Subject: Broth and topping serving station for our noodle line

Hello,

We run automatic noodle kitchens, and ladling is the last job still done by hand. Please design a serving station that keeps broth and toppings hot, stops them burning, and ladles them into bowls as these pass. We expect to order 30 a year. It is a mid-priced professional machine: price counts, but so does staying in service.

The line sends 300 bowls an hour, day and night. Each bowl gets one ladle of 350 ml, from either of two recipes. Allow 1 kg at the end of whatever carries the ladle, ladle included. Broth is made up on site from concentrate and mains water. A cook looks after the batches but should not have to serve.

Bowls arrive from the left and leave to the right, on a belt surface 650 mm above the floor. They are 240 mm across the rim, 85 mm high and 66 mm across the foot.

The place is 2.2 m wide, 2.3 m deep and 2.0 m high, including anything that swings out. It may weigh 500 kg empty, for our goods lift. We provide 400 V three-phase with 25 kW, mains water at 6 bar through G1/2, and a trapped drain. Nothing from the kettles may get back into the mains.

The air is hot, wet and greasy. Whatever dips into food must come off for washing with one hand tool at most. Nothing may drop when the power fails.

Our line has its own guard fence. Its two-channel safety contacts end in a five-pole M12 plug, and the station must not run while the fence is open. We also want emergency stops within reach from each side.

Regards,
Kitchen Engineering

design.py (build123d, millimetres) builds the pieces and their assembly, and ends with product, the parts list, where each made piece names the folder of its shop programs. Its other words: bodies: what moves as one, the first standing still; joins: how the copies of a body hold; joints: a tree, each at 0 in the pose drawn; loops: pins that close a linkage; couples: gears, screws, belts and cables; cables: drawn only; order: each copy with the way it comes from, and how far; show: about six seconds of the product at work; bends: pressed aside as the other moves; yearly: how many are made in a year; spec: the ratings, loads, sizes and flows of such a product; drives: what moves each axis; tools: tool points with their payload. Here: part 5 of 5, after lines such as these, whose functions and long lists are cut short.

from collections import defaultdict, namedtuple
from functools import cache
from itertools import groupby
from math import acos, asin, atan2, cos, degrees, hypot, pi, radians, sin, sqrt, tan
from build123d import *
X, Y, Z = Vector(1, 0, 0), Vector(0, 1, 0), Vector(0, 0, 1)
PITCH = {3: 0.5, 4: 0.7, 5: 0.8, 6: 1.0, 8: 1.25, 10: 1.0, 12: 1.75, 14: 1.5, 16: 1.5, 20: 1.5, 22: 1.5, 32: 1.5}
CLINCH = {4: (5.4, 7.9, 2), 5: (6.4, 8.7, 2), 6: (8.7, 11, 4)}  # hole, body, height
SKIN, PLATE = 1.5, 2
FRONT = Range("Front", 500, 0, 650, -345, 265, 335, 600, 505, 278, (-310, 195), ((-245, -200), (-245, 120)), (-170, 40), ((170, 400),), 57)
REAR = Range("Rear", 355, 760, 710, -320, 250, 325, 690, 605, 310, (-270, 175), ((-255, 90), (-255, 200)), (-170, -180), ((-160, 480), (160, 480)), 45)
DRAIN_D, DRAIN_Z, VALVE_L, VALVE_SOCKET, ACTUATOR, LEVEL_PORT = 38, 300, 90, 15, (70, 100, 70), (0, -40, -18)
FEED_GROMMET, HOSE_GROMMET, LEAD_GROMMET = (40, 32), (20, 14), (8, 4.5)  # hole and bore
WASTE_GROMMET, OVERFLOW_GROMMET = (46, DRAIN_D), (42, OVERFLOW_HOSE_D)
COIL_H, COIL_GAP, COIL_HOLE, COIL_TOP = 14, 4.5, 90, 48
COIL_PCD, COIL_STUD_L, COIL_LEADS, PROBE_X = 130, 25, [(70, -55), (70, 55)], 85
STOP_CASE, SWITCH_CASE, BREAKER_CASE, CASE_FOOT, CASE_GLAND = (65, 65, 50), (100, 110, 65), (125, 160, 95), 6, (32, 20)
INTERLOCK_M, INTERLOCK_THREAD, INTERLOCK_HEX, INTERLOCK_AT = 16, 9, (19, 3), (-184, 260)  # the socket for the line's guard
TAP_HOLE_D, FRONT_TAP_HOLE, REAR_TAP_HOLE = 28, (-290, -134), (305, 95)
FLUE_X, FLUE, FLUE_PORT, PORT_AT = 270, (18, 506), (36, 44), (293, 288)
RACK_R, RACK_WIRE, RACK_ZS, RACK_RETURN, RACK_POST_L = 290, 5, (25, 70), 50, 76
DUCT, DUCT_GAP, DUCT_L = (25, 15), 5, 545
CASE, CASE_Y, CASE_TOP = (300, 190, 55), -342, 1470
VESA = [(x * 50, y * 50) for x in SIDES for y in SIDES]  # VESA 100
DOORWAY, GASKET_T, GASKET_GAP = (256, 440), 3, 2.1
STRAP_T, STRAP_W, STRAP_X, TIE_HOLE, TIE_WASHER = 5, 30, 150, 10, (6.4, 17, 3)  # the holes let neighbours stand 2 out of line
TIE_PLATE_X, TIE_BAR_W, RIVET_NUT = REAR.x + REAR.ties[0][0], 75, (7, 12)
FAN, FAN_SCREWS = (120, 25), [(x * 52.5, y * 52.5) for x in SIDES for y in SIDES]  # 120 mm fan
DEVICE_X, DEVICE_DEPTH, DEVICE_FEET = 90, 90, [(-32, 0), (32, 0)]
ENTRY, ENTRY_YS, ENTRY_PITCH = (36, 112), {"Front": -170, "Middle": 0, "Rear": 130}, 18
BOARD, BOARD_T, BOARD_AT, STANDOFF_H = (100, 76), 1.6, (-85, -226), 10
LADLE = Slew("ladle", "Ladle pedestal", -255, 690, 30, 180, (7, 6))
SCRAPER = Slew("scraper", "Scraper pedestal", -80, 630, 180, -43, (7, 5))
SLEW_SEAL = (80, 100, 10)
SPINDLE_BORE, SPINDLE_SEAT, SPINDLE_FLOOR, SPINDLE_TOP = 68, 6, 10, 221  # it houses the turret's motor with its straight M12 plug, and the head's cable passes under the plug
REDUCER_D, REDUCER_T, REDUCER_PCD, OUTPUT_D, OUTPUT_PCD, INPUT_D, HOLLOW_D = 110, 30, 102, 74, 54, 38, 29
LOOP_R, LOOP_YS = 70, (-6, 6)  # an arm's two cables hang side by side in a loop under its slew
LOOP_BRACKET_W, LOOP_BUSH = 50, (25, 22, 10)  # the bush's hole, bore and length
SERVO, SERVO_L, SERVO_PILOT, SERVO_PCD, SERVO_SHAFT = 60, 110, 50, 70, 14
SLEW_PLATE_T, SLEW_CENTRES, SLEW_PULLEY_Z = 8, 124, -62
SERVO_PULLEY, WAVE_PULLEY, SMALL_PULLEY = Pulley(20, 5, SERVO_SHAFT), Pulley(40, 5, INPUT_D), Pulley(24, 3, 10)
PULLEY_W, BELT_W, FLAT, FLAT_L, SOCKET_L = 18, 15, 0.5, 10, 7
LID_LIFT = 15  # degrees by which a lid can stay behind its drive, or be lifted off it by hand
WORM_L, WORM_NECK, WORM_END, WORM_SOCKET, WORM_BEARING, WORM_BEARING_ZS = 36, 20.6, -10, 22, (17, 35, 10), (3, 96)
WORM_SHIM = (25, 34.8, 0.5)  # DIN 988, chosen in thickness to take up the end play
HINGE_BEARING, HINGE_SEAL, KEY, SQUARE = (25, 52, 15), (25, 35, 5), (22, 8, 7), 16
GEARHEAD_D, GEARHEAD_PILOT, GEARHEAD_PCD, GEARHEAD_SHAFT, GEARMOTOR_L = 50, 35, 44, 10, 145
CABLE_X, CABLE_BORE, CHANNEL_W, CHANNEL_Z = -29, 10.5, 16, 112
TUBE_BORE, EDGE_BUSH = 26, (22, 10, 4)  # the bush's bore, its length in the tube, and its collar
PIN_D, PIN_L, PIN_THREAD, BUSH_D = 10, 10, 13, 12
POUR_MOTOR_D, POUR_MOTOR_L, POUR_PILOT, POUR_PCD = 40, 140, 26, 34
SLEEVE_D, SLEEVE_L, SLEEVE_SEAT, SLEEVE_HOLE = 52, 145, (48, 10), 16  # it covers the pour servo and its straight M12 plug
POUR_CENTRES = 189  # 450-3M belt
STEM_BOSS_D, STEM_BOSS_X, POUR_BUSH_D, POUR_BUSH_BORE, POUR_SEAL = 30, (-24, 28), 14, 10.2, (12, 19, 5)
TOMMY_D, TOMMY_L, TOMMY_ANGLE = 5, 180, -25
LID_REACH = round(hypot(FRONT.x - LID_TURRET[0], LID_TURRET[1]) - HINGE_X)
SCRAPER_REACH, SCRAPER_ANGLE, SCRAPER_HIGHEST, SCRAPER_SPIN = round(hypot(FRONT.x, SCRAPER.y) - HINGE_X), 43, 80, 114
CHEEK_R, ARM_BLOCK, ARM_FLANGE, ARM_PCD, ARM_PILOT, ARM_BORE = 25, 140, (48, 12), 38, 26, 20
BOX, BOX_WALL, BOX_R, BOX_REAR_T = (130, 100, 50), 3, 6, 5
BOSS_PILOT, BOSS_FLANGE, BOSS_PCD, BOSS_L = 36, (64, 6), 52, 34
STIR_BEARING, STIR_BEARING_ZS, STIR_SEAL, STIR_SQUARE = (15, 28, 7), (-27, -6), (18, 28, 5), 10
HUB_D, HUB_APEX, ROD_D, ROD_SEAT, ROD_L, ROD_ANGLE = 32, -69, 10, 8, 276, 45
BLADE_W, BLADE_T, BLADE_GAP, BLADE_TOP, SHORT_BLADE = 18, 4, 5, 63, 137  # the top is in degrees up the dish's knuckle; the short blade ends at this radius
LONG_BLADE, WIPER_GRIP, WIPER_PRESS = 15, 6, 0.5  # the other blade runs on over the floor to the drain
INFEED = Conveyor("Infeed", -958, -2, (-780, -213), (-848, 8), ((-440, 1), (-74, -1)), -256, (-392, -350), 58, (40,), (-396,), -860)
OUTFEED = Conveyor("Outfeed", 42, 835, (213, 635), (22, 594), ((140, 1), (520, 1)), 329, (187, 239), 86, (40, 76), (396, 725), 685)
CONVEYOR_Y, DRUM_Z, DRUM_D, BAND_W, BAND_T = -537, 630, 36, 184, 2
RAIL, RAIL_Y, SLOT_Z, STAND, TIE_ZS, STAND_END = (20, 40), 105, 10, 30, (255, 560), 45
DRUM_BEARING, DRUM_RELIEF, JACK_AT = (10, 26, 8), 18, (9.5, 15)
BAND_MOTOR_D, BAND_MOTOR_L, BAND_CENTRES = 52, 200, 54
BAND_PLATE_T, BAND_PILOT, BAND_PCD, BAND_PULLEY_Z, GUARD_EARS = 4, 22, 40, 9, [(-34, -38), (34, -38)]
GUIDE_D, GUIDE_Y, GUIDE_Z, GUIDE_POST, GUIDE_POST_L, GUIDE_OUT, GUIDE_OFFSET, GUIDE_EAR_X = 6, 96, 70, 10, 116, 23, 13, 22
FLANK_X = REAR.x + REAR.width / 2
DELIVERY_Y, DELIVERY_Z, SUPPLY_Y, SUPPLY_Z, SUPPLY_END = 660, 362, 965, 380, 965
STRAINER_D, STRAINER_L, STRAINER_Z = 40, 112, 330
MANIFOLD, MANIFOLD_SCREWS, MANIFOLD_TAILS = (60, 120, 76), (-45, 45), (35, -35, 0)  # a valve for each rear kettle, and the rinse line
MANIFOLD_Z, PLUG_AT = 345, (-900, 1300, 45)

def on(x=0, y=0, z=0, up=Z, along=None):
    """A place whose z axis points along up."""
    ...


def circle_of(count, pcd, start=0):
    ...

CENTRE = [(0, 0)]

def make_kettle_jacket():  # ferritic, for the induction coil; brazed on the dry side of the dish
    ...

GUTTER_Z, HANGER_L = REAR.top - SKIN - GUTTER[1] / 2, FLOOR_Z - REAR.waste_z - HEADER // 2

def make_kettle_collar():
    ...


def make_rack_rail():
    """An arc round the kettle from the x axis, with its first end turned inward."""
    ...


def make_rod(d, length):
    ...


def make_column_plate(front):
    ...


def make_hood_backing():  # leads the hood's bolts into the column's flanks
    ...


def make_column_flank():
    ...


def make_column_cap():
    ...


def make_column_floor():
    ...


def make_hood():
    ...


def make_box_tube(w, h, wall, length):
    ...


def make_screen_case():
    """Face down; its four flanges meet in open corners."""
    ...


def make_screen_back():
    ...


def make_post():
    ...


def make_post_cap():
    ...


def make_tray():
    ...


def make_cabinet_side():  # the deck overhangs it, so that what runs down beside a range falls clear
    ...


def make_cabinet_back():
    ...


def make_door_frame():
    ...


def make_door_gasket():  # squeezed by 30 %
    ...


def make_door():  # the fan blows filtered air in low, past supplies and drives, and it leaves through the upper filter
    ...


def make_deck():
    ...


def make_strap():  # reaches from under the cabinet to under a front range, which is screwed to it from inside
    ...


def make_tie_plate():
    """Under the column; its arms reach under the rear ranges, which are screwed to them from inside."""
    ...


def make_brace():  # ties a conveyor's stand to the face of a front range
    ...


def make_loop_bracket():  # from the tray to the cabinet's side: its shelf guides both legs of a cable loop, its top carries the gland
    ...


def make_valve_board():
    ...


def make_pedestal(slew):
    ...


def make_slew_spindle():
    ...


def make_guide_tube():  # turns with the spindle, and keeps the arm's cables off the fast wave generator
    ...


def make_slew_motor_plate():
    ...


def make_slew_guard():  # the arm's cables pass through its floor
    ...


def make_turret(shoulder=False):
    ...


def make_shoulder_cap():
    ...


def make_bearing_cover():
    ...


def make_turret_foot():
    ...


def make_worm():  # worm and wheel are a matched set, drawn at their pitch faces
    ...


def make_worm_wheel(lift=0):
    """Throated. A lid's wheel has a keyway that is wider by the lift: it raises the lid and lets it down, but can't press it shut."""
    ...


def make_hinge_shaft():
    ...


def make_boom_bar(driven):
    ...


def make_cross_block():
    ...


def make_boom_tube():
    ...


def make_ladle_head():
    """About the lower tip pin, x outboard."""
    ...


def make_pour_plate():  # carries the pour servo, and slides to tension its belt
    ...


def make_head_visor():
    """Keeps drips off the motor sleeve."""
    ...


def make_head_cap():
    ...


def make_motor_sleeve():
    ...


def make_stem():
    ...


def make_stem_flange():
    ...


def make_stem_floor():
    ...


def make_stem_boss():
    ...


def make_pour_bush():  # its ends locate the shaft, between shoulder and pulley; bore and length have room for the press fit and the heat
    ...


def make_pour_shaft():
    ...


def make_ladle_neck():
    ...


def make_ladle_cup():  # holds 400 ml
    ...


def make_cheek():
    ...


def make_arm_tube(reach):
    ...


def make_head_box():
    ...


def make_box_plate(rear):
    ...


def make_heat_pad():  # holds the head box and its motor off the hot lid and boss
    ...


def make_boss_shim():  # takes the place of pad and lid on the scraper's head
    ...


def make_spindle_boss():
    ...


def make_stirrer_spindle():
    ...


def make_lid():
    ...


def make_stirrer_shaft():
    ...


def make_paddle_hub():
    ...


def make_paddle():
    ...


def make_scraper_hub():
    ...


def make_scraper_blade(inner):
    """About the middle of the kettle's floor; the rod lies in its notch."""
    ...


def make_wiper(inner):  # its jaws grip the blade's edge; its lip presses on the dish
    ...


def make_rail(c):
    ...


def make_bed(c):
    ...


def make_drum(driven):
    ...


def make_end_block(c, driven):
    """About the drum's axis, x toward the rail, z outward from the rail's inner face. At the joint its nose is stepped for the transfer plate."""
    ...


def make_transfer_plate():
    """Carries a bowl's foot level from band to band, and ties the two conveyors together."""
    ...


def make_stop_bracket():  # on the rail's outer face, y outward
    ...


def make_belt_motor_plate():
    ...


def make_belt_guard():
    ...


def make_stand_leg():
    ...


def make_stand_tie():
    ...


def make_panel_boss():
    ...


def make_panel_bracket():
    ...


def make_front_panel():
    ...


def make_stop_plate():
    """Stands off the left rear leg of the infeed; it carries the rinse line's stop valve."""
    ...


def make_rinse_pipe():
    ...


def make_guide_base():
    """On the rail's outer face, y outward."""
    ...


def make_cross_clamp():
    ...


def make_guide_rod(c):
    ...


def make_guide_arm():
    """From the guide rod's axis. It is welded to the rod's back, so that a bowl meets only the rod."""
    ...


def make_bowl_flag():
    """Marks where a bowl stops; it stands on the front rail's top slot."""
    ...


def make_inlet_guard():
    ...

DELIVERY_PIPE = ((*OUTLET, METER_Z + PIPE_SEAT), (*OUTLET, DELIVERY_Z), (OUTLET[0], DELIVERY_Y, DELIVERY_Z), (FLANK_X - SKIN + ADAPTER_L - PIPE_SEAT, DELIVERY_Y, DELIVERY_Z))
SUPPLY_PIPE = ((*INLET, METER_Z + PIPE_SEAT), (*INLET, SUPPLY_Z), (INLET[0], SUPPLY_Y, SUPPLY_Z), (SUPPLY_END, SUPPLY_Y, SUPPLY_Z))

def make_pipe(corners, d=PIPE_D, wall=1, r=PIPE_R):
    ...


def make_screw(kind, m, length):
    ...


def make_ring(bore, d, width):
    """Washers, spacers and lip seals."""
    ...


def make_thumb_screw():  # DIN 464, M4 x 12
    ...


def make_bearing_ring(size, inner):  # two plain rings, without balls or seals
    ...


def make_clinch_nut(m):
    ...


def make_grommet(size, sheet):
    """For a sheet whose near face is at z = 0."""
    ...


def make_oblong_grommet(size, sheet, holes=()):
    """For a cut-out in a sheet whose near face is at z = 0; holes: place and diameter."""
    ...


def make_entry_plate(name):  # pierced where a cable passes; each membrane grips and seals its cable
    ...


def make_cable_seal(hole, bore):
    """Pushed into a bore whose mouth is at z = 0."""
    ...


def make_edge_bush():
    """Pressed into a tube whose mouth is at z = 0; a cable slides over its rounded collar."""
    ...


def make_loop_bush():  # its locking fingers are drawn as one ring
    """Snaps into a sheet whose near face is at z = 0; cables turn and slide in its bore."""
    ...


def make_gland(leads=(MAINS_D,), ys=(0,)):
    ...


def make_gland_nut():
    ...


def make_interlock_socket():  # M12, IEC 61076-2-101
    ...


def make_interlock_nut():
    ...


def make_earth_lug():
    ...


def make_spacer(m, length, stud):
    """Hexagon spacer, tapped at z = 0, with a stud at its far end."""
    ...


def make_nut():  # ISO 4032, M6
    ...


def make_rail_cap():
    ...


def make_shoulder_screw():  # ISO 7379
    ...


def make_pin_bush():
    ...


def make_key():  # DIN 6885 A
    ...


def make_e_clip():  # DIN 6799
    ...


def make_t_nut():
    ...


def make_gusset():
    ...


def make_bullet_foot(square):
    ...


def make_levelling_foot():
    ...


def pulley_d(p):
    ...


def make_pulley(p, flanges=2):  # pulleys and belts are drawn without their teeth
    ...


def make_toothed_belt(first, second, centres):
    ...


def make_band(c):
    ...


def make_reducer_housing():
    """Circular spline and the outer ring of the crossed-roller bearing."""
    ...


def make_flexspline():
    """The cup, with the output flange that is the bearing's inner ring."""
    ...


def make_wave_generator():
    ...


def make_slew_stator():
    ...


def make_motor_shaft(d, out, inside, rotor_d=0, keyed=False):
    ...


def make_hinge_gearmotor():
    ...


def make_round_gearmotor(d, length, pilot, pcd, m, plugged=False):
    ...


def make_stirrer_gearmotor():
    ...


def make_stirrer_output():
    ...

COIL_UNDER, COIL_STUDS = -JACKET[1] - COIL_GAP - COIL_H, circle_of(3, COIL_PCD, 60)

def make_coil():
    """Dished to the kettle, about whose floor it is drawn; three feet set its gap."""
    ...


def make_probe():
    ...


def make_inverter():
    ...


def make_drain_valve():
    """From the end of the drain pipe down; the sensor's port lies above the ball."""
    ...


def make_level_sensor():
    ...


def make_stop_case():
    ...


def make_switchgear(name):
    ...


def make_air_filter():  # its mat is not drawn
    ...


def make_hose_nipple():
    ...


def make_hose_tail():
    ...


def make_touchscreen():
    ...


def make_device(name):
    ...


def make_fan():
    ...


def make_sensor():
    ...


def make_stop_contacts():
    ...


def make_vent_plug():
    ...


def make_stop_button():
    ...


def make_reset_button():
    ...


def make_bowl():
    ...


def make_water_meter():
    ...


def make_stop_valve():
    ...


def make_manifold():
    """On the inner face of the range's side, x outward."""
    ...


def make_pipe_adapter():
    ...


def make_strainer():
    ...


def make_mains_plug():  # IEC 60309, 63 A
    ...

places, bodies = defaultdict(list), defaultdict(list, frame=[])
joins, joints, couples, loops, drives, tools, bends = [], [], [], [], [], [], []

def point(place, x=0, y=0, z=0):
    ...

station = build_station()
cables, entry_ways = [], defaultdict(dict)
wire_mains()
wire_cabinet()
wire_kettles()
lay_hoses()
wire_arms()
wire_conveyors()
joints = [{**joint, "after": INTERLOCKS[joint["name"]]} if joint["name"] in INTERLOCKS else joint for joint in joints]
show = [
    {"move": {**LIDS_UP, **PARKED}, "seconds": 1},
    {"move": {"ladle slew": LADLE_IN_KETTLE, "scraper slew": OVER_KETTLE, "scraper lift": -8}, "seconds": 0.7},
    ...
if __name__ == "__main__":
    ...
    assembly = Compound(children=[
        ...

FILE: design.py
        *[at * make_kettle_jacket() for at in places["Kettle jacket"]],  # Kettle jacket
        *[at * make_kettle_collar() for at in places["Kettle collar"]],  # Kettle collar
        *[at * make_rack_rail() for at in places["Rack rail"]],  # Rack rail
        *[at * make_rod(RACK_WIRE, RACK_POST_L) for at in places["Rack post"]],  # Rack post
        *[at * make_column_plate(front=True) for at in places["Column front"]],  # Column front
        *[at * make_column_plate(front=False) for at in places["Column back"]],  # Column back
        *[at * make_column_flank() for at in places["Column flank"]],  # Column flank
        *[at * make_column_cap() for at in places["Column cap"]],  # Column cap
        *[at * make_column_floor() for at in places["Column floor"]],  # Column floor
        *[at * make_hood() for at in places["Hood"]],  # Hood
        *[at * make_box_tube(*DUCT, PLATE, DUCT_L) for at in places["Cable duct"]],  # Cable duct
        *[at * make_screen_case() for at in places["Screen case"]],  # Screen case
        *[at * make_screen_back() for at in places["Screen back"]],  # Screen back
        *[at * make_post() for at in places["Post"]],  # Post
        *[at * make_post_cap() for at in places["Post cap"]],  # Post cap
        *[at * make_tray() for at in places["Tray"]],  # Tray
        *[at * make_cabinet_side() for at in places["Cabinet side"]],  # Cabinet side
        *[at * make_cabinet_back() for at in places["Cabinet back"]],  # Cabinet back
        *[at * make_door_frame() for at in places["Door frame"]],  # Door frame
        *[at * make_door() for at in places["Door"]],  # Door
        *[at * make_door_gasket() for at in places["Door gasket"]],  # Door gasket
        *[at * make_deck() for at in places["Deck"]],  # Deck
        *[at * make_strap() for at in places["Strap"]],  # Strap
        *[at * make_tie_plate() for at in places["Tie plate"]],  # Tie plate
        *[at * make_hood_backing() for at in places["Hood backing"]],  # Hood backing
        *[at * make_brace() for at in places["Brace"]],  # Brace
        *[at * make_loop_bracket() for at in places["Loop bracket"]],  # Loop bracket
        *[at * make_valve_board() for at in places["Valve board"]],  # Valve board
        *[at * make_pedestal(LADLE) for at in places["Ladle pedestal"]],  # Ladle pedestal
        *[at * make_pedestal(SCRAPER) for at in places["Scraper pedestal"]],  # Scraper pedestal
        *[at * make_slew_spindle() for at in places["Slew spindle"]],  # Slew spindle
        *[at * make_guide_tube() for at in places["Guide tube"]],  # Guide tube
        *[at * make_slew_motor_plate() for at in places["Slew motor plate"]],  # Slew motor plate
        *[at * make_slew_guard() for at in places["Slew guard"]],  # Slew guard
        *[at * make_turret() for at in places["Turret"]],  # Turret
        *[at * make_turret(shoulder=True) for at in places["Shoulder"]],  # Shoulder
        *[at * make_shoulder_cap() for at in places["Shoulder cap"]],  # Shoulder cap
        *[at * make_bearing_cover() for at in places["Bearing cover"]],  # Bearing cover
        *[at * make_turret_foot() for at in places["Turret foot"]],  # Turret foot
        *[at * make_worm() for at in places["Worm"]],  # Worm
        *[at * make_worm_wheel() for at in places["Worm wheel"]],  # Worm wheel
        *[at * make_worm_wheel(LID_LIFT) for at in places["Lid worm wheel"]],  # Lid worm wheel
        *[at * make_hinge_shaft() for at in places["Hinge shaft"]],  # Hinge shaft
        *[at * make_boom_bar(driven=True) for at in places["Lower bar"]],  # Lower bar
        *[at * make_boom_bar(driven=False) for at in places["Upper bar"]],  # Upper bar
        *[at * make_cross_block() for at in places["Cross block"]],  # Cross block
        *[at * make_boom_tube() for at in places["Boom tube"]],  # Boom tube
        *[at * make_ladle_head() for at in places["Ladle head"]],  # Ladle head
        *[at * make_head_cap() for at in places["Head cap"]],  # Head cap
        *[at * make_head_visor() for at in places["Head visor"]],  # Head visor
        *[at * make_pour_plate() for at in places["Pour plate"]],  # Pour plate
        *[at * make_motor_sleeve() for at in places["Motor sleeve"]],  # Motor sleeve
        *[at * make_stem() for at in places["Stem"]],  # Stem
        *[at * make_stem_flange() for at in places["Stem flange"]],  # Stem flange
        *[at * make_stem_floor() for at in places["Stem floor"]],  # Stem floor
        *[at * make_stem_boss() for at in places["Stem boss"]],  # Stem boss
        *[at * make_pour_bush() for at in places["Pour bush"]],  # Pour bush
        *[at * make_pour_shaft() for at in places["Pour shaft"]],  # Pour shaft
        *[at * make_ladle_neck() for at in places["Ladle neck"]],  # Ladle neck
        *[at * make_ladle_cup() for at in places["Ladle cup"]],  # Ladle cup
        *[at * make_rod(TOMMY_D, TOMMY_L) for at in places["Tommy bar"]],  # Tommy bar
        *[at * make_cheek() for at in places["Cheek"]],  # Cheek
        *[at * make_arm_tube(LID_REACH) for at in places["Lid arm tube"]],  # Lid arm tube
        *[at * make_arm_tube(SCRAPER_REACH) for at in places["Scraper arm tube"]],  # Scraper arm tube
        *[at * make_head_box() for at in places["Head box"]],  # Head box
        *[at * make_box_plate(rear=True) for at in places["Box rear plate"]],  # Box rear plate
        *[at * make_box_plate(rear=False) for at in places["Box front plate"]],  # Box front plate
        *[at * make_heat_pad() for at in places["Heat pad"]],  # Heat pad
        *[at * make_spindle_boss() for at in places["Spindle boss"]],  # Spindle boss
        *[at * make_stirrer_spindle() for at in places["Stirrer spindle"]],  # Stirrer spindle
        *[at * make_lid() for at in places["Lid"]],  # Lid
        *[at * make_boss_shim() for at in places["Boss shim"]],  # Boss shim
        *[at * make_stirrer_shaft() for at in places["Stirrer shaft"]],  # Stirrer shaft
        *[at * make_paddle_hub() for at in places["Paddle hub"]],  # Paddle hub
        *[at * make_paddle() for at in places["Paddle"]],  # Paddle
        *[at * make_scraper_hub() for at in places["Scraper hub"]],  # Scraper hub
        *[at * make_rod(ROD_D, ROD_L) for at in places["Scraper rod"]],  # Scraper rod
        *[at * make_scraper_blade(SHORT_BLADE) for at in places["Short blade"]],  # Short blade
        *[at * make_scraper_blade(LONG_BLADE) for at in places["Long blade"]],  # Long blade
        *[at * make_wiper(SHORT_BLADE) for at in places["Short wiper"]],  # Short wiper
        *[at * make_wiper(LONG_BLADE) for at in places["Long wiper"]],  # Long wiper
        *[at * make_rail(INFEED) for at in places["Infeed rail"]],  # Infeed rail
        *[at * make_rail(OUTFEED) for at in places["Outfeed rail"]],  # Outfeed rail
        *[at * make_bed(INFEED) for at in places["Infeed bed"]],  # Infeed bed
        *[at * make_bed(OUTFEED) for at in places["Outfeed bed"]],  # Outfeed bed
        *[at * make_guide_rod(INFEED) for at in places["Infeed guide rod"]],  # Infeed guide rod
        *[at * make_guide_rod(OUTFEED) for at in places["Outfeed guide rod"]],  # Outfeed guide rod
        *[at * make_drum(driven=False) for at in places["Idle drum"]],  # Idle drum
        *[at * make_drum(driven=True) for at in places["Drive drum"]],  # Drive drum
        *[at * make_end_block(INFEED, driven=False) for at in places["Idle end block"]],  # Idle end block
        *[at * make_end_block(INFEED, driven=True) for at in places["Infeed joint block"]],  # Infeed joint block
        *[at * make_end_block(OUTFEED, driven=False) for at in places["Outfeed joint block"]],  # Outfeed joint block
        *[at * make_end_block(OUTFEED, driven=True) for at in places["Drive end block"]],  # Drive end block
        *[at * make_transfer_plate() for at in places["Transfer plate"]],  # Transfer plate
        *[at * make_stop_bracket() for at in places["Stop bracket"]],  # Stop bracket
        *[at * make_belt_motor_plate() for at in places["Belt motor plate"]],  # Belt motor plate
        *[at * make_belt_guard() for at in places["Belt guard"]],  # Belt guard
        *[at * make_stand_leg() for at in places["Stand leg"]],  # Stand leg
        *[at * make_stand_tie() for at in places["Stand tie"]],  # Stand tie
        *[at * make_front_panel() for at in places["Front panel"]],  # Front panel
        *[at * make_guide_base() for at in places["Guide base"]],  # Guide base
        *[at * make_cross_clamp() for at in places["Cross clamp"]],  # Cross clamp
        *[at * make_rod(GUIDE_POST, GUIDE_POST_L) for at in places["Guide post"]],  # Guide post
        *[at * make_guide_arm() for at in places["Guide arm"]],  # Guide arm
        *[at * make_bowl_flag() for at in places["Bowl flag"]],  # Bowl flag
        *[at * make_panel_bracket() for at in places["Panel bracket"]],  # Panel bracket
        *[at * make_panel_boss() for at in places["Panel boss"]],  # Panel boss
        *[at * make_stop_plate() for at in places["Stop plate"]],  # Stop plate
        *[at * make_rinse_pipe() for at in places["Rinse pipe"]],  # Rinse pipe
        *[at * make_inlet_guard() for at in places["Inlet guard"]],  # Inlet guard
        *[at * make_pipe(DELIVERY_PIPE) for at in places["Delivery pipe"]],  # Delivery pipe
        *[at * make_pipe(SUPPLY_PIPE) for at in places["Supply pipe"]],  # Supply pipe
        *[at * make_reducer_housing() for at in places["Reducer housing"]],  # Reducer housing
        *[at * make_flexspline() for at in places["Flexspline"]],  # Flexspline
        *[at * make_wave_generator() for at in places["Wave generator"]],  # Wave generator
        *[at * make_slew_stator() for at in places["Slew servo stator"]],  # Slew servo stator
        *[at * make_motor_shaft(SERVO_SHAFT, 32, 80, rotor_d=32) for at in places["Slew servo rotor"]],  # Slew servo rotor
        *[at * make_hinge_gearmotor() for at in places["Dip gearmotor"]],  # Dip gearmotor
        *[at * make_motor_shaft(GEARHEAD_SHAFT, 26, 30, keyed=True) for at in places["Dip gearmotor shaft"]],  # Dip gearmotor shaft
        *[at * make_hinge_gearmotor() for at in places["Hinge gearmotor"]],  # Hinge gearmotor
        *[at * make_motor_shaft(GEARHEAD_SHAFT, 26, 30, keyed=True) for at in places["Hinge gearmotor shaft"]],  # Hinge gearmotor shaft
        *[at * make_round_gearmotor(POUR_MOTOR_D, POUR_MOTOR_L, POUR_PILOT, POUR_PCD, 3, plugged=True) for at in places["Pour servo"]],  # Pour servo
        *[at * make_motor_shaft(SMALL_PULLEY.bore, 27, 30) for at in places["Pour servo shaft"]],  # Pour servo shaft
        *[at * make_round_gearmotor(BAND_MOTOR_D, BAND_MOTOR_L, BAND_PILOT, BAND_PCD, 4) for at in places["Belt gearmotor"]],  # Belt gearmotor
        *[at * make_motor_shaft(SMALL_PULLEY.bore, 27, 30) for at in places["Belt gearmotor shaft"]],  # Belt gearmotor shaft
        *[at * make_stirrer_gearmotor() for at in places["Stirrer gearmotor"]],  # Stirrer gearmotor
        *[at * make_stirrer_output() for at in places["Stirrer gearmotor hub"]],  # Stirrer gearmotor hub
        *[at * make_pulley(SERVO_PULLEY) for at in places["Servo pulley"]],  # Servo pulley
        *[at * make_pulley(WAVE_PULLEY) for at in places["Wave pulley"]],  # Wave pulley
        *[at * make_pulley(SMALL_PULLEY) for at in places["Small pulley"]],  # Small pulley
        *[at * make_pulley(SMALL_PULLEY, flanges=1) for at in places["Pour pulley"]],  # Pour pulley
        *[at * make_toothed_belt(WAVE_PULLEY, SERVO_PULLEY, SLEW_CENTRES) for at in places["Slew belt"]],  # Slew belt
        *[at * make_toothed_belt(SMALL_PULLEY, SMALL_PULLEY, POUR_CENTRES) for at in places["Pour belt"]],  # Pour belt
        *[at * make_toothed_belt(SMALL_PULLEY, SMALL_PULLEY, BAND_CENTRES) for at in places["Drum belt"]],  # Drum belt
        *[at * make_band(INFEED) for at in places["Infeed band"]],  # Infeed band
        *[at * make_band(OUTFEED) for at in places["Outfeed band"]],  # Outfeed band
        *[at * make_bearing_ring(WORM_BEARING, inner=True) for at in places["Worm bearing inner ring"]],  # Worm bearing inner ring
        *[at * make_bearing_ring(WORM_BEARING, inner=False) for at in places["Worm bearing outer ring"]],  # Worm bearing outer ring
        *[at * make_bearing_ring(HINGE_BEARING, inner=True) for at in places["Hinge bearing inner ring"]],  # Hinge bearing inner ring
        *[at * make_bearing_ring(HINGE_BEARING, inner=False) for at in places["Hinge bearing outer ring"]],  # Hinge bearing outer ring
        *[at * make_bearing_ring(STIR_BEARING, inner=True) for at in places["Spindle bearing inner ring"]],  # Spindle bearing inner ring
        *[at * make_bearing_ring(STIR_BEARING, inner=False) for at in places["Spindle bearing outer ring"]],  # Spindle bearing outer ring
        *[at * make_bearing_ring(DRUM_BEARING, inner=True) for at in places["Drum bearing inner ring"]],  # Drum bearing inner ring
        *[at * make_bearing_ring(DRUM_BEARING, inner=False) for at in places["Drum bearing outer ring"]],  # Drum bearing outer ring
        *[at * make_ring(*SLEW_SEAL) for at in places["Slew seal"]],  # Slew seal
        *[at * make_ring(*HINGE_SEAL) for at in places["Hinge seal"]],  # Hinge seal
        *[at * make_ring(*STIR_SEAL) for at in places["Steam seal"]],  # Steam seal
        *[at * make_ring(*POUR_SEAL) for at in places["Pour seal"]],  # Pour seal
        *[at * make_coil() for at in places["Induction coil"]],  # Induction coil
        *[at * make_probe() for at in places["Kettle probe"]],  # Kettle probe
        *[at * make_inverter() for at in places["Front inverter"]],  # Front inverter
        *[at * make_inverter() for at in places["Rear inverter"]],  # Rear inverter
        *[at * make_rod(6, COIL_STUD_L) for at in places["Coil stud"]],  # Coil stud
        *[at * make_spacer(6, HANGER_L, 10) for at in places["Header hanger"]],  # Header hanger
        *[at * make_drain_valve() for at in places["Drain valve"]],  # Drain valve
        *[at * make_level_sensor() for at in places["Level sensor"]],  # Level sensor
        *[at * make_hose_nipple() for at in places["Hose nipple"]],  # Hose nipple
        *[at * make_touchscreen() for at in places["Touchscreen"]],  # Touchscreen
        *[at * make_switchgear("Main switch") for at in places["Main switch"]],  # Main switch
        *[at * make_switchgear("Breaker") for at in places["Breaker"]],  # Breaker
        *[at * make_device("Mains terminals") for at in places["Mains terminals"]],  # Mains terminals
        *[at * make_device("Contactor") for at in places["Contactor"]],  # Contactor
        *[at * make_device("Drive supply") for at in places["Drive supply"]],  # Drive supply
        *[at * make_device("Control supply") for at in places["Control supply"]],  # Control supply
        *[at * make_device("Safety relay") for at in places["Safety relay"]],  # Safety relay
        *[at * make_device("Motion controller") for at in places["Motion controller"]],  # Motion controller
        *[at * make_device("Servo drive") for at in places["Servo drive"]],  # Servo drive
        *[at * make_device("Motor driver") for at in places["Motor driver"]],  # Motor driver
        *[at * make_device("Earth bar") for at in places["Earth bar"]],  # Earth bar
        *[at * make_sensor() for at in places["Bowl sensor"]],  # Bowl sensor
        *[at * make_stop_contacts() for at in places["Stop contacts"]],  # Stop contacts
        *[at * make_stop_button() for at in places["Stop button"]],  # Stop button
        *[at * make_stop_case() for at in places["Stop case"]],  # Stop case
        *[at * make_stop_contacts() for at in places["Reset contacts"]],  # Reset contacts
        *[at * make_reset_button() for at in places["Reset button"]],  # Reset button
        *[at * make_mains_plug() for at in places["Mains plug"]],  # Mains plug
        *[at * make_bowl() for at in places["Bowl"]],  # Bowl
        *[at * make_water_meter() for at in places["Water meter"]],  # Water meter
        *[at * make_stop_valve() for at in places["Stop valve"]],  # Stop valve
        *[at * make_manifold() for at in places["Fill manifold"]],  # Fill manifold
        *[at * make_strainer() for at in places["Strainer"]],  # Strainer
        *[at * make_pipe_adapter() for at in places["Pipe adapter"]],  # Pipe adapter
        *[at * make_bullet_foot(square=False) for at in places["Range foot"]],  # Range foot
        *[at * make_bullet_foot(square=True) for at in places["Post foot"]],  # Post foot
        *[at * make_levelling_foot() for at in places["Levelling foot"]],  # Levelling foot
        *[at * make_grommet(FEED_GROMMET, SKIN) for at in places["Feed grommet"]],  # Feed grommet
        *[at * make_grommet(HOSE_GROMMET, SKIN) for at in places["Hose grommet"]],  # Hose grommet
        *[at * make_grommet(HOSE_GROMMET, PLATE) for at in places["Column grommet"]],  # Column grommet
        *[at * make_grommet(LEAD_GROMMET, SKIN) for at in places["Lead grommet"]],  # Lead grommet
        *[at * make_grommet(WASTE_GROMMET, SKIN) for at in places["Waste grommet"]],  # Waste grommet
        *[at * make_grommet(OVERFLOW_GROMMET, SKIN) for at in places["Overflow grommet"]],  # Overflow grommet
        *[at * make_grommet((TAP_HOLE_D, 0), SKIN) for at in places["Tap plug"]],  # Tap plug
        *[at * make_oblong_grommet(FLUE_PORT, SKIN) for at in places["Port plug"]],  # Port plug
        *[at * make_entry_plate("Front") for at in places["Front entry plate"]],  # Front entry plate
        *[at * make_entry_plate("Middle") for at in places["Middle entry plate"]],  # Middle entry plate
        *[at * make_entry_plate("Rear") for at in places["Rear entry plate"]],  # Rear entry plate
        *[at * make_rail_cap() for at in places["Rail cap"]],  # Rail cap
        *[at * make_gusset() for at in places["Gusset"]],  # Gusset
        *[at * make_t_nut() for at in places["T-nut"]],  # T-nut
        *[at * make_vent_plug() for at in places["Vent plug"]],  # Vent plug
        *[at * make_spacer(4, BOX[0], BOX_REAR_T) for at in places["Box spacer"]],  # Box spacer
        *[at * make_clinch_nut(5) for at in places["Clinch nut M5"]],  # Clinch nut M5
        *[at * make_clinch_nut(6) for at in places["Clinch nut M6"]],  # Clinch nut M6
        *[at * make_ring(3, 4.2, STANDOFF_H) for at in places["Standoff M3x10"]],  # Standoff M3x10
        *[at * make_shoulder_screw() for at in places["Link pin"]],  # Link pin
        *[at * make_pin_bush() for at in places["Pin bush"]],  # Pin bush
        *[at * make_key() for at in places["Key"]],  # Key
        *[at * make_e_clip() for at in places["E-clip"]],  # E-clip
        *[at * make_clinch_nut(4) for at in places["Clinch nut M4"]],  # Clinch nut M4
        *[at * make_ring(5, *RIVET_NUT) for at in places["Rivet nut"]],  # Rivet nut
        *[at * make_ring(4.3, 9, 0.8) for at in places["Washer M4"]],  # Washer M4
        *[at * make_ring(5.3, 10, 1) for at in places["Washer M5"]],  # Washer M5
        *[at * make_ring(*TIE_WASHER) for at in places["Tie washer"]],  # Tie washer
        *[at * make_nut() for at in places["Nut M6"]],  # Nut M6
        *[at * make_ring(*WORM_SHIM) for at in places["Worm shim"]],  # Worm shim
        *[at * make_earth_lug() for at in places["Earth lug"]],  # Earth lug
        *[at * make_gland() for at in places["Mains gland"]],  # Mains gland
        *[at * make_gland(LADLE.leads, LOOP_YS) for at in places["Ladle loop gland"]],  # Ladle loop gland
        *[at * make_gland(SCRAPER.leads, LOOP_YS) for at in places["Scraper loop gland"]],  # Scraper loop gland
        *[at * make_loop_bush() for at in places["Loop bush"]],  # Loop bush
        *[at * make_gland_nut() for at in places["Gland nut"]],  # Gland nut
        *[at * make_interlock_socket() for at in places["Interlock socket"]],  # Interlock socket
        *[at * make_interlock_nut() for at in places["Interlock nut"]],  # Interlock nut
        *[at * make_hose_tail() for at in places["Hose tail"]],  # Hose tail
        *[at * make_cable_seal(CABLE_BORE, 5) for at in places["Turret cable seal"]],  # Turret cable seal
        *[at * make_cable_seal(CABLE_BORE, 6) for at in places["Shoulder cable seal"]],  # Shoulder cable seal
        *[at * make_cable_seal(CABLE_BORE, 8) for at in places["Column cable seal"]],  # Column cable seal
        *[at * make_fan() for at in places["Fan"]],  # Fan
        *[at * make_air_filter() for at in places["Air filter"]],  # Air filter
        *[at * make_cable_seal(ARM_BORE, 5) for at in places["Arm cable seal"]],  # Arm cable seal
        *[at * make_cable_seal(SLEEVE_HOLE, 6) for at in places["Sleeve cable seal"]],  # Sleeve cable seal
        *[at * make_edge_bush() for at in places["Edge bush"]],  # Edge bush
        *[at * make_ring(8.4, 24, 2) for at in places["Shaft washer"]],  # Shaft washer
        *[at * make_screw("cap", 8, 16) for at in places["Shaft screw M8x16"]],  # Shaft screw M8x16
        *[at * make_screw("set", 5, 25) for at in places["Take-up screw M5x25"]],  # Take-up screw M5x25
        *[at * make_screw("button", 4, 8) for at in places["Button screw M4x8"]],  # Button screw M4x8
        *[at * make_screw("button", 4, 10) for at in places["Button screw M4x10"]],  # Button screw M4x10
        *[at * make_screw("button", 4, 12) for at in places["Button screw M4x12"]],  # Button screw M4x12
        *[at * make_screw("button", 4, 16) for at in places["Button screw M4x16"]],  # Button screw M4x16
        *[at * make_screw("button", 5, 8) for at in places["Button screw M5x8"]],  # Button screw M5x8
        *[at * make_screw("button", 5, 10) for at in places["Button screw M5x10"]],  # Button screw M5x10
        *[at * make_screw("button", 5, 12) for at in places["Button screw M5x12"]],  # Button screw M5x12
        *[at * make_screw("button", 5, 16) for at in places["Button screw M5x16"]],  # Button screw M5x16
        *[at * make_screw("button", 5, 20) for at in places["Button screw M5x20"]],  # Button screw M5x20
        *[at * make_screw("button", 5, 25) for at in places["Button screw M5x25"]],  # Button screw M5x25
        *[at * make_screw("button", 5, 45) for at in places["Button screw M5x45"]],  # Button screw M5x45
        *[at * make_screw("button", 5, 55) for at in places["Button screw M5x55"]],  # Button screw M5x55
        *[at * make_screw("button", 6, 12) for at in places["Button screw M6x12"]],  # Button screw M6x12
        *[at * make_screw("button", 6, 16) for at in places["Button screw M6x16"]],  # Button screw M6x16
        *[at * make_screw("cap", 3, 6) for at in places["Cap screw M3x6"]],  # Cap screw M3x6
        *[at * make_screw("cap", 3, 12) for at in places["Cap screw M3x12"]],  # Cap screw M3x12
        *[at * make_screw("cap", 4, 10) for at in places["Cap screw M4x10"]],  # Cap screw M4x10

        *[at * make_screw("cap", 4, 12) for at in places["Cap screw M4x12"]],  # Cap screw M4x12
        *[at * make_screw("cap", 4, 16) for at in places["Cap screw M4x16"]],  # Cap screw M4x16
        *[at * make_screw("cap", 4, 25) for at in places["Cap screw M4x25"]],  # Cap screw M4x25
        *[at * make_screw("cap", 4, 50) for at in places["Cap screw M4x50"]],  # Cap screw M4x50
        *[at * make_screw("cap", 5, 12) for at in places["Cap screw M5x12"]],  # Cap screw M5x12
        *[at * make_screw("cap", 5, 16) for at in places["Cap screw M5x16"]],  # Cap screw M5x16
        *[at * make_screw("cap", 5, 20) for at in places["Cap screw M5x20"]],  # Cap screw M5x20
        *[at * make_screw("cap", 5, 30) for at in places["Cap screw M5x30"]],  # Cap screw M5x30
        *[at * make_screw("cap", 5, 65) for at in places["Cap screw M5x65"]],  # Cap screw M5x65
        *[at * make_screw("cap", 6, 20) for at in places["Cap screw M6x20"]],  # Cap screw M6x20
        *[at * make_screw("countersunk", 5, 20) for at in places["Countersunk screw M5x20"]],  # Countersunk screw M5x20
        *[at * make_screw("countersunk", 8, 20) for at in places["Countersunk screw M8x20"]],  # Countersunk screw M8x20
        *[at * make_screw("countersunk", 8, 25) for at in places["Countersunk screw M8x25"]],  # Countersunk screw M8x25
        *[at * make_screw("set", 4, 5) for at in places["Set screw M4x5"]],  # Set screw M4x5
        *[at * make_screw("set", 4, 6) for at in places["Set screw M4x6"]],  # Set screw M4x6
        *[at * make_screw("set", 5, 6) for at in places["Set screw M5x6"]],  # Set screw M5x6
        *[at * make_thumb_screw() for at in places["Thumb screw"]],  # Thumb screw
    ])


def made(material, finish, *names):
    return {name: {"folder": name.lower().replace(" ", "_"), "material": material, "finish": finish} for name in names}


def bought(what, material, finish, grams=None, threads=None, **more):
    return {"bought": what, "material": material, "finish": finish, **({"grams": grams} if grams else {}), **({"threads": threads} if threads else {}), **more}


def threads(face, spots, m, depth, male=False):
    return [{"male": male, "d": m, "pitch": PITCH[m], "from": point(face, *spot), "to": point(face, *spot, -depth)} for spot in spots]


def spacer_threads(m, length, stud):
    return threads(on(up=-Z), CENTRE, m, 2.5 * m) + threads(on(z=length + stud), CENTRE, m, stud, male=True)


def motor_unit(fixed, moving, what, grams, tapped):
    return {fixed: bought(what, "aluminium", "aluminium", grams[0], tapped), moving: bought(what, "steel", "steel", grams[1])}


def bought_pulley(p, flanges="two flanges"):
    r = pulley_d(p) / 2
    return bought(f"timing pulley {p.teeth}-{p.pitch}M-{BELT_W}, {flanges}, bore {p.bore}", "aluminium", "aluminium", threads=threads(on(r, 0, PULLEY_W / 2, X), CENTRE, 4, r - p.bore / 2))


def bought_device(name, what, grams):
    return {name: bought(what, "PC", "light grey plastic", grams, threads(on(up=-Z), DEVICE_FEET, 4, 10))}


BRIGHT, A2 = "stainless steel", "stainless steel 304"
CLINCH_STEEL = "hardened stainless steel"  # the type for stainless sheet
SCREWS = {"Cap": "ISO4762", "Button": "ISO7380", "Countersunk": "ISO10642", "Set": "ISO4026"}
REDUCER = "hollow-shaft strain wave reducer, size 25, 100:1, with crossed-roller output bearing"
# The flanks bear 290 MPa under the loaded boom and 450 at the rated 80 N m, of the 520 that DIN 3996 allows this bronze
WORM_SET = "worm reducer set, centres 45, module 2.5, 25:1: case-hardened and ground worm, throated CuSn12Ni wheel, bored and keywayed to order"

product = {
    "name": "Broth and topping serving station",
    "yearly": 30,
    "pieces": {
        **made(A2, BRIGHT, "Front side", "Rear side", "Inlet side", "Switch side", "Hatch side", "Side cover left", "Side cover right", "Cover hook", "Front worktop",
               "Rear worktop left", "Rear worktop right", "Front hull left", "Front hull right", "Rear hull left", "Rear hull right", "Front bulkhead", "Rear bulkhead",
               "Front service back", "Rear service back", "Front leg", "Rear leg", "Column leg", "Kettle collar", "Rack rail", "Rack post", "Gutter", "Gutter cap",
               "Front waste bend", "Rear waste bend", "Waste header left", "Waste header right", "Header cap", "Waste stub", "Waste outlet",
               "Column front", "Column back", "Column flank", "Column cap", "Column floor", "Hood", "Cable duct", "Screen case", "Screen back", "Post", "Post cap", "Tray",
               "Cabinet side", "Cabinet back", "Door frame", "Door", "Deck", "Strap", "Tie plate", "Hood backing", "Brace", "Hinge shaft", "Head box", "Box rear plate",
               "Box front plate", "Spindle boss", "Lid", "Boss shim", "Infeed bed", "Outfeed bed", "Infeed guide rod", "Outfeed guide rod", "Belt motor plate", "Transfer plate",
               "Guide post", "Guide arm", "Bowl flag", "Inlet guard", "Stop plate", "Stop bracket", "Pour plate", "Drive drum", "Loop bracket"),
        **made("stainless steel 316", BRIGHT, "Kettle base", "Front kettle wall", "Rear kettle wall", "Drain pipe", "Overflow stub", "Stem", "Stem flange", "Stem floor",
               "Stem boss", "Pour shaft", "Ladle neck", "Ladle cup", "Tommy bar", "Stirrer spindle", "Stirrer shaft", "Paddle hub", "Paddle", "Scraper hub", "Scraper rod",
               "Short blade", "Long blade", "Delivery pipe", "Supply pipe", "Rinse pipe"),
        **made("stainless steel 430", BRIGHT, "Kettle jacket"),
        **made("aluminium 6061-T6", "#6f9fd0 anodised aluminium", "Slew spindle", "Turret", "Shoulder", "Shoulder cap", "Bearing cover", "Turret foot", "Lower bar", "Upper bar",
               "Cross block", "Ladle head", "Head cap", "Head visor", "Cheek"),
        **made("aluminium 6061-T6", "#4cc4e6 anodised aluminium", "Boom tube", "Motor sleeve", "Lid arm tube", "Scraper arm tube"),
        **made("aluminium 6061-T6", "aluminium", "Ladle pedestal", "Scraper pedestal", "Slew motor plate", "Idle drum", "Idle end block", "Drive end block",
               "Infeed joint block", "Outfeed joint block", "Guide base", "Cross clamp"),
        **made("aluminium 6063-T6", "aluminium", "Infeed rail", "Outfeed rail", "Stand leg", "Stand tie"),
        **made("steel DC01", "#8a8046 paint", "Front panel", "Panel bracket"),
        **made("mild steel S235", "#8a8046 paint", "Panel boss"),
        **made("acetal (POM)", "white plastic", "Guide tube"),
        **made("bakelite", "#5a3a22 plastic", "Heat pad"),
        **made("PTFE", "white plastic", "Pour bush"),
        **made("PA12", "light grey plastic", "Belt guard", "Slew guard"),
        **made("FR4", "green", "Valve board"),

        "Reducer housing": bought(REDUCER, "steel", "steel", 1150),
        "Flexspline": bought(REDUCER, "steel", "steel", 480, threads(on(z=SPINDLE_SEAT), circle_of(6, OUTPUT_PCD, 30), 5, 13)),
        "Wave generator": bought(REDUCER, "steel", "steel", 370),
        "Worm": bought(WORM_SET, "case-hardening steel 16MnCr5", "steel"),
        **{name: bought(WORM_SET, "phosphor bronze", "bronze") for name in ("Worm wheel", "Lid worm wheel")},
        **motor_unit("Slew servo stator", "Slew servo rotor", "servo motor 60 mm, 48 V 400 W, 1.27 N m, with multi-turn absolute encoder", (950, 400),
                     threads(on(), circle_of(4, SERVO_PCD, 45), 5, 12)),
        **motor_unit("Dip gearmotor", "Dip gearmotor shaft", "servo gear motor 48 V 100 W, planetary 20:1, with brake and absolute encoder", (1150, 50),
                     threads(on(), circle_of(4, GEARHEAD_PCD, 45), 4, 12)),
        **motor_unit("Hinge gearmotor", "Hinge gearmotor shaft", "brushless gear motor 48 V 60 W, planetary 20:1, with brake and absolute encoder", (1050, 50),
                     threads(on(), circle_of(4, GEARHEAD_PCD, 45), 4, 12)),
        **motor_unit("Pour servo", "Pour servo shaft", "servo gear motor 48 V 50 W, planetary 50:1, with brake and absolute encoder", (650, 40),
                     threads(on(), circle_of(4, POUR_PCD, 45), 3, 12)),
        **motor_unit("Belt gearmotor", "Belt gearmotor shaft", "brushless gear motor 48 V 60 W, planetary 30:1, with Hall sensors", (1400, 40),
                     threads(on(), circle_of(4, BAND_PCD, 45), 4, 12)),
        **motor_unit("Stirrer gearmotor", "Stirrer gearmotor hub", "flat brushless gear motor 48 V 60 W, 75:1, class H, hollow square output, with Hall sensors, index and thermistor", (700, 40),
                     threads(on(z=BOX_WALL, up=-Z), circle_of(4, BOSS_PCD, 45), 5, 13)),
        "Servo pulley": bought_pulley(SERVO_PULLEY), "Wave pulley": bought_pulley(WAVE_PULLEY), "Small pulley": bought_pulley(SMALL_PULLEY),
        "Pour pulley": bought_pulley(SMALL_PULLEY, "one flange"),
        **{f"{kind} wiper": bought("push-on wiper strip for a 4 mm edge, food-grade silicone, cut to length", "silicone", "#d8d4c8 rubber") for kind in ("Short", "Long")},
        "Thumb screw": bought("knurled thumb screw DIN 464 M4 x 12", "stainless steel 316", BRIGHT, threads=threads(on(), CENTRE, 4, 12, male=True)),
        "Slew belt": bought("timing belt 400-5M-15", "rubber CR", "black rubber"),
        "Pour belt": bought("high-power timing belt 450-3M-15", "rubber CR", "black rubber"),
        "Drum belt": bought("high-power timing belt 180-3M-15", "rubber CR", "black rubber"),
        **{f"{c.name} band": bought(f"food-grade polyurethane conveyor belt {BAND_W} x {BAND_T}, laced with a hinge pin", "TPU", "#d8d8dc rubber") for c in (INFEED, OUTFEED)},
        **{f"{name} bearing {ring} ring": {"bought": what, "material": "steel", "finish": "steel"} for ring in ("inner", "outer") for name, what in (
            ("Worm", "angular contact bearing 7003, 17 x 35 x 10"), ("Hinge", "BEARING 6205"), ("Spindle", "BEARING 6902"), ("Drum", "BEARING 6000"))},
        **{f"{name} seal": bought("lip seal {} x {} x {}, FKM".format(*size), "rubber FKM", "black rubber") for name, size in (
            ("Slew", SLEW_SEAL), ("Hinge", HINGE_SEAL), ("Steam", STIR_SEAL), ("Pour", POUR_SEAL))},

        "Induction coil": bought("dished induction coil 440 mm on its carrier, with ferrites and thermal cut-out", "copper", "copper", 3800,
                                 threads(on(PROBE_X, 0, COIL_UNDER, -Z), CENTRE, 12, COIL_H)),
        "Kettle probe": bought("spring-loaded Pt100 probe M12", A2, BRIGHT, 45, threads(on(z=COIL_H), CENTRE, 12, COIL_H, male=True)),
        **{f"{r.name} inverter": bought(f"induction generator 400 V {kw} kW with fan, 16 A fuses and case-fan output, RS-485", "aluminium", "aluminium", grams)
           for r, kw, grams in ((FRONT, 3.5, 4500), (REAR, 8, 6000))},
        "Coil stud": bought(f"weld stud M6 x {COIL_STUD_L}", A2, BRIGHT, threads=threads(on(z=COIL_STUD_L), CENTRE, 6, COIL_STUD_L - 1, male=True)),
        "Header hanger": bought(f"hexagon spacer M6 x {HANGER_L}", A2, BRIGHT, threads=spacer_threads(6, HANGER_L, 10)),
        "Drain valve": bought("motorised ball valve DN32, 24 V 8 W, closed by its spring, RS-485 with sensor input, compression unions for 38 tube", "stainless steel 316", BRIGHT, 1500,
                              threads(on(*LEVEL_PORT, -Y), CENTRE, 20, 14)),
        "Level sensor": bought("flush pressure transmitter M20 x 1.5, 0 to 50 mbar, 125 C, 4 to 20 mA", "stainless steel 316", BRIGHT, 120, threads(on(), CENTRE, 20, 12, male=True)),
        "Hose nipple": bought("weld-on hose nipple for 9 mm hose", "stainless steel 316", BRIGHT),
        "Hose tail": bought("hose tail 9 mm with press end, 12 mm", A2, BRIGHT),
        "Touchscreen": bought("touch panel 9.7 inch, 24 V 12 W, Ethernet, terminals for stop and reset, VESA 100", "glass", "#1468c8 plastic", 1300, threads(on(z=CASE[2] - PLATE), VESA, 4, 10)),
        "Main switch": bought("main switch 400 V 63 A, four poles, padlockable, in its case IP65", "PC", "light grey plastic", 600),
        "Breaker": bought("circuit breaker with residual-current trip, four poles, 400 V 40 A, in its case IP65", "PC", "light grey plastic", 900),
        **bought_device("Mains terminals", "terminal block, five ways of 16 mm2, with shrouds", 200),
        **bought_device("Contactor", "safety contactor 400 V 50 A, coil 24 V", 900),
        **bought_device("Drive supply", "power supply 400 V to 48 V 20 A, 30 A boost, with input fuses", 2000),
        **bought_device("Control supply", "power supply 400 V to 24 V 10 A, with input fuses", 1000),
        **bought_device("Safety relay", "safety relay 24 V, two channels, monitored reset, instant and delayed contacts", 200),
        **bought_device("Motion controller", "motion controller 24 V with EtherCAT, Ethernet, RS-485 and eight inputs", 400),
        **bought_device("Servo drive", "servo drive 48 V 10 A, 30 A peak, with brake output and safe torque off", 450),
        **bought_device("Motor driver", "brushless motor driver 48 V, four channels of 5 A, with brake outputs and safe torque off", 600),
        "Air filter": bought("louvred filter for a 120 fan, IP54, with washable mat", "ABS", "light grey plastic", 60),
        "Door gasket": bought(f"self-adhesive EPDM foam {GASKET_T} mm, cut as a frame", "foam", "black rubber"),
        **{f"{name} entry plate": bought("snap-in cable entry plate 36 x 112, twelve membranes, IP65", "TPE", "light grey rubber") for name in ENTRY_YS},
        "Fan": bought("fan 120 x 25, 24 V 5 W, 150 m3/h, with M4 inserts", "PA6", "black plastic", 180, threads(on(up=-Z), FAN_SCREWS, 4, FAN[1])),
        "Earth bar": bought("earth terminal bar, seven ways of 10 mm2", "brass", "brass", 200, threads(on(up=-Z), DEVICE_FEET, 4, 10)),
        "Earth lug": bought("ring terminal M6 for 6 mm2", "copper", "nickel"),
        "Mains gland": bought("cable gland M32 x 1.5 with strain relief, for 20 mm", "PA6", "dark grey plastic", threads=threads(on(), CENTRE, 32, 10, male=True)),
        **{f"{slew.name.title()} loop gland": bought("cable gland M32 x 1.5 with strain relief, slit insert for two cables of {} and {} mm".format(*slew.leads), "PA6", "dark grey plastic",
                                                     threads=threads(on(), CENTRE, 32, 10, male=True)) for slew in (LADLE, SCRAPER)},
        "Loop bush": bought("snap bush for a {} mm hole, smooth bore {}".format(*LOOP_BUSH), "PA6", "black plastic"),
        "Gland nut": bought("lock nut M32 x 1.5", "PA6", "dark grey plastic", threads=threads(on(z=7), CENTRE, 32, 7)),
        "Interlock socket": bought("panel socket M12, five poles, IP67, with M16 x 1.5 thread and lead", "brass", "nickel", 25,
                                   threads(on(), CENTRE, INTERLOCK_M, INTERLOCK_THREAD, male=True)),
        "Interlock nut": bought("lock nut M16 x 1.5", "brass", "nickel", threads=threads(on(z=INTERLOCK_HEX[1]), CENTRE, INTERLOCK_M, INTERLOCK_HEX[1])),
        **{f"{name} cable seal": bought(f"push-in sealing grommet for a {hole:g} mm bore", "silicone", "light grey rubber") for name, hole in (
            ("Turret", CABLE_BORE), ("Shoulder", CABLE_BORE), ("Column", CABLE_BORE), ("Arm", ARM_BORE), ("Sleeve", SLEEVE_HOLE))},
        "Edge bush": bought(f"press-in edge bush for a {TUBE_BORE} mm bore", "PA6", "light blue plastic"),
        "Bowl sensor": bought("photoelectric sensor 24 V, diffuse, with background suppression set to 100 mm", "ABS", "light grey plastic", 30),
        "Stop contacts": bought("contact block, two normally closed contacts, on its 22 mm ring nut", "PC", "black plastic", 40, threads(on(up=-Z), CENTRE, 22, 12)),
        "Stop button": bought("emergency stop button 22 mm", "PC", "#c0281e plastic", 40, threads(on(), CENTRE, 22, 12, male=True)),
        "Stop case": bought("button case IP65 with two normally closed contacts", "PC", "#e8c020 plastic", 130, threads(on(z=STOP_CASE[2]), CENTRE, 22, 14)),
        "Reset contacts": bought("contact block, one normally open contact, on its 22 mm ring nut", "PC", "black plastic", 30, threads(on(up=-Z), CENTRE, 22, 12)),
        "Reset button": bought("flush push button 22 mm", "PC", "#1468c8 plastic", 20, threads(on(), CENTRE, 22, 12, male=True)),
        "Mains plug": bought("plug IEC 60309, 400 V 63 A, five poles", "PA6", "dark grey plastic", 600),
        "Bowl": bought("noodle bowl 240 mm", "melamine", "white plastic", prop=True),
        "Water meter": bought("water meter with pulse output, double check valve and press ends, 12 mm", "brass", BRIGHT, 900),
        "Stop valve": bought("stop valve G1/2 with press end, 12 mm", A2, BRIGHT, 180),
        "Fill manifold": bought("manifold with filter head and two normally closed solenoid valves 24 V 8 W, each with a 6 L/min flow regulator", A2, BRIGHT, 1400,
                                threads(on(up=X), [(y, 0) for y in MANIFOLD_SCREWS], 5, 12) + threads(on(up=X), [(0, STRAINER_Z - MANIFOLD_Z)], 20, 16)
                                + threads(on(up=X), [(0, DELIVERY_Z - MANIFOLD_Z)], 14, 14)),
        "Pipe adapter": bought("cutting-ring stud coupling M14 x 1.5 with sealing ring, for 12 mm tube", "stainless steel 316", BRIGHT, threads=threads(on(), CENTRE, 14, 12, male=True)),
        "Strainer": bought("strainer cartridge M20 x 1.5", A2, BRIGHT, 300, threads(on(), CENTRE, 20, 14, male=True)),
        "Range foot": bought("adjustable weld-in bullet foot for 50 tube", A2, BRIGHT, 160),
        "Post foot": bought("adjustable weld-in bullet foot for 40 square tube", A2, BRIGHT, 140),
        "Levelling foot": bought("levelling foot M8", A2, BRIGHT, threads=threads(on(z=STAND_END + 20), CENTRE, 8, 20, male=True)),
        "Gusset": bought("corner bracket for 30 profile", "aluminium A380", "aluminium"),
        "T-nut": bought("slot nut M5 for a 6 mm slot", "steel", "zinc steel", threads=threads(on(z=-0.8), CENTRE, 5, 4.6)),
        **{f"{name} grommet": bought(f"grommet for a {size[0]} mm hole", "rubber EPDM", "black rubber") for name, size in (
            ("Feed", FEED_GROMMET), ("Hose", HOSE_GROMMET), ("Column", HOSE_GROMMET), ("Lead", LEAD_GROMMET), ("Waste", WASTE_GROMMET), ("Overflow", OVERFLOW_GROMMET))},
        "Tap plug": bought(f"blind grommet for a {TAP_HOLE_D} mm hole", "silicone", "black rubber"),
        "Port plug": bought("blind grommet for a {} x {} cut-out".format(*FLUE_PORT), "silicone", "black rubber"),
        "Rail cap": bought("die-cast cover cap for 20 x 40 profile", "zinc", "aluminium"),
        "Tie washer": bought("thick washer DIN 7349 M6", A2, BRIGHT),
        "Vent plug": bought("pressure-balance plug M10 x 1", "PA6", "black plastic", threads=threads(on(), CENTRE, 10, 6, male=True)),
        "Box spacer": bought("hexagon spacer M4 x 130", "brass", "nickel", threads=spacer_threads(4, BOX[0], BOX_REAR_T)),
        "Link pin": bought("shoulder screw ISO 7379, 10 x 10, M8", A2, "blackened steel", threads=threads(on(), CENTRE, 8, PIN_THREAD, male=True)),
        "Pin bush": bought("flanged plain bearing 10 x 12 x 10, food grade", "acetal (POM)", "white plastic"),
        "Key": bought("parallel key DIN 6885 A 8 x 7 x 22", "steel", "steel"),
        "Shaft washer": bought("washer ISO 7093 M8", A2, "blackened steel"),
        "Worm shim": bought("shim ring DIN 988 25 x 35 x 0.5", "steel", "steel"),
        "Rivet nut": bought("blind rivet nut M5, flush head", A2, BRIGHT, threads=threads(on(z=RIVET_NUT[1]), CENTRE, 5, RIVET_NUT[1])),
        **{f"Washer M{m}": {"bought": f"ISO7089 M{m}", "finish": BRIGHT} for m in (4, 5)}, "Nut M6": {"bought": "ISO4032 M6", "finish": BRIGHT},
        "Shaft screw M8x16": {"bought": "ISO4762 M8x16", "finish": "blackened steel"},
        "Take-up screw M5x25": {"bought": "ISO4026 M5x25"},
        **{f"Clinch nut M{m}": bought(f"CLINCH M{m}", CLINCH_STEEL, BRIGHT) for m in CLINCH}, "Standoff M3x10": bought("STANDOFF M3x10", CLINCH_STEEL, BRIGHT),
        "E-clip": {"bought": "DIN6799 12"},
        **{name: {"bought": f"{SCREWS[name.split()[0]]} {name.split()[-1]}", "finish": BRIGHT} for name in places if name.split()[0] in SCREWS and " screw " in name},
    },
    "bodies": dict(bodies), "joins": joins, "joints": joints, "loops": loops, "couples": couples, "drives": drives, "tools": tools, "bends": bends,
    "order": station.steps,
    # Rails: 400 V three-phase, 35 A, from the mains plug (5 x 6 mm2) through the main switch and the 40 A breaker, both outside on the left flank, to the
    #   mains terminals. The contactor switches the four inverters (2 x 8 kW, 2 x 3.5 kW, each on 4 x 6 mm2 with its own 16 A fuses) and the drive supply,
    #   48 V 20 A, of which all axes at their rated loads take 18 A. The control supply, 24 V 10 A, is fed ahead of the contactor, and also runs the cabinet's fan.
    # Earth: the mains cable's core goes to the earth bar in the cabinet, and from there a wire of 6 mm2 to each range and to the column.
    # Servo drives 1 to 4 (48 V, 30 A peak): ladle slew, ladle dip, pour, scraper slew. One hybrid cable each carries motor, encoder and brake.
    # Motor driver 1 (4 x 5 A): scraper lift with its brake, scraper spin, infeed and outfeed belts. Motor driver 2: both lids with their brakes,
    #   both stirrers. Encoders and Hall sensors share their motors' cables. Arm cables rise through the slews' guide tubes and the turrets' bores.
    # The four cables through the slews are PUR robot cables, rated for torsion of +-360 degrees a metre and for moving bends of 7.5 diameters. Each pair
    #   hangs in a twist loop under its slew; its gland is tightened with the arm pointing to the front, in the middle of its range, and the cables untwisted.
    # Motion controller (24 V): the drives on EtherCAT, the touchscreen on Ethernet with 24 V, and on RS-485 the inverters, the drain valves and the valve board.
    #   It holds the four inverters' joint draw from the mains to 23 kW, losses included.
    #   Five bowl sensors: two count the bowls, two see the bowl under the ladle, one holds the outfeed while a bowl waits at its end.
    # Each inverter feeds its coil, its own fan and its range's fans (24 V, 0.2 A each), and reads its kettle's probe and thermal cut-out. Its signal cable
    #   goes on, with 24 V, to the drain valve (0.35 A), which is opened from the screen and reads the level sensor; the level sets the ladle's depth and ends a fill.
    # Valve board (24 V, 2 A fuse): two fill valves of 0.33 A, two outputs spare, and the water meter's pulses, through the junction on the manifold.
    # Five stop buttons, at the screen, the outfeed's end, each rear range and the infeed: two channels in series to the safety relay; its reset is at the screen.
    #   It cuts the 24 V of fill and drain valves at once, which then shut, and has the drives brake. After 0.3 s it opens the contactor and the drives'
    #   safe torque off; the spring brakes then close.
    # Both channels also pass through the interlock socket on the left flank, to the contacts of the line's guard: nothing runs while it is open or unplugged.
    "cables": cables,
    "show": show,
    "spec": {"grams": 420000, "volts": 400, "watts": 25000,  # mass: the estimate for the dry station
             "flows": [{"of": "water", "bar": 6, "bore": 5, "in": [SUPPLY_END + 38, SUPPLY_Y, SUPPLY_Z],
                        "out": [FLANK_X - SKIN - MANIFOLD[0] * 3 / 4, DELIVERY_Y + y, MANIFOLD_Z - MANIFOLD[2] / 2 - 14]} for y in MANIFOLD_TAILS]},
}
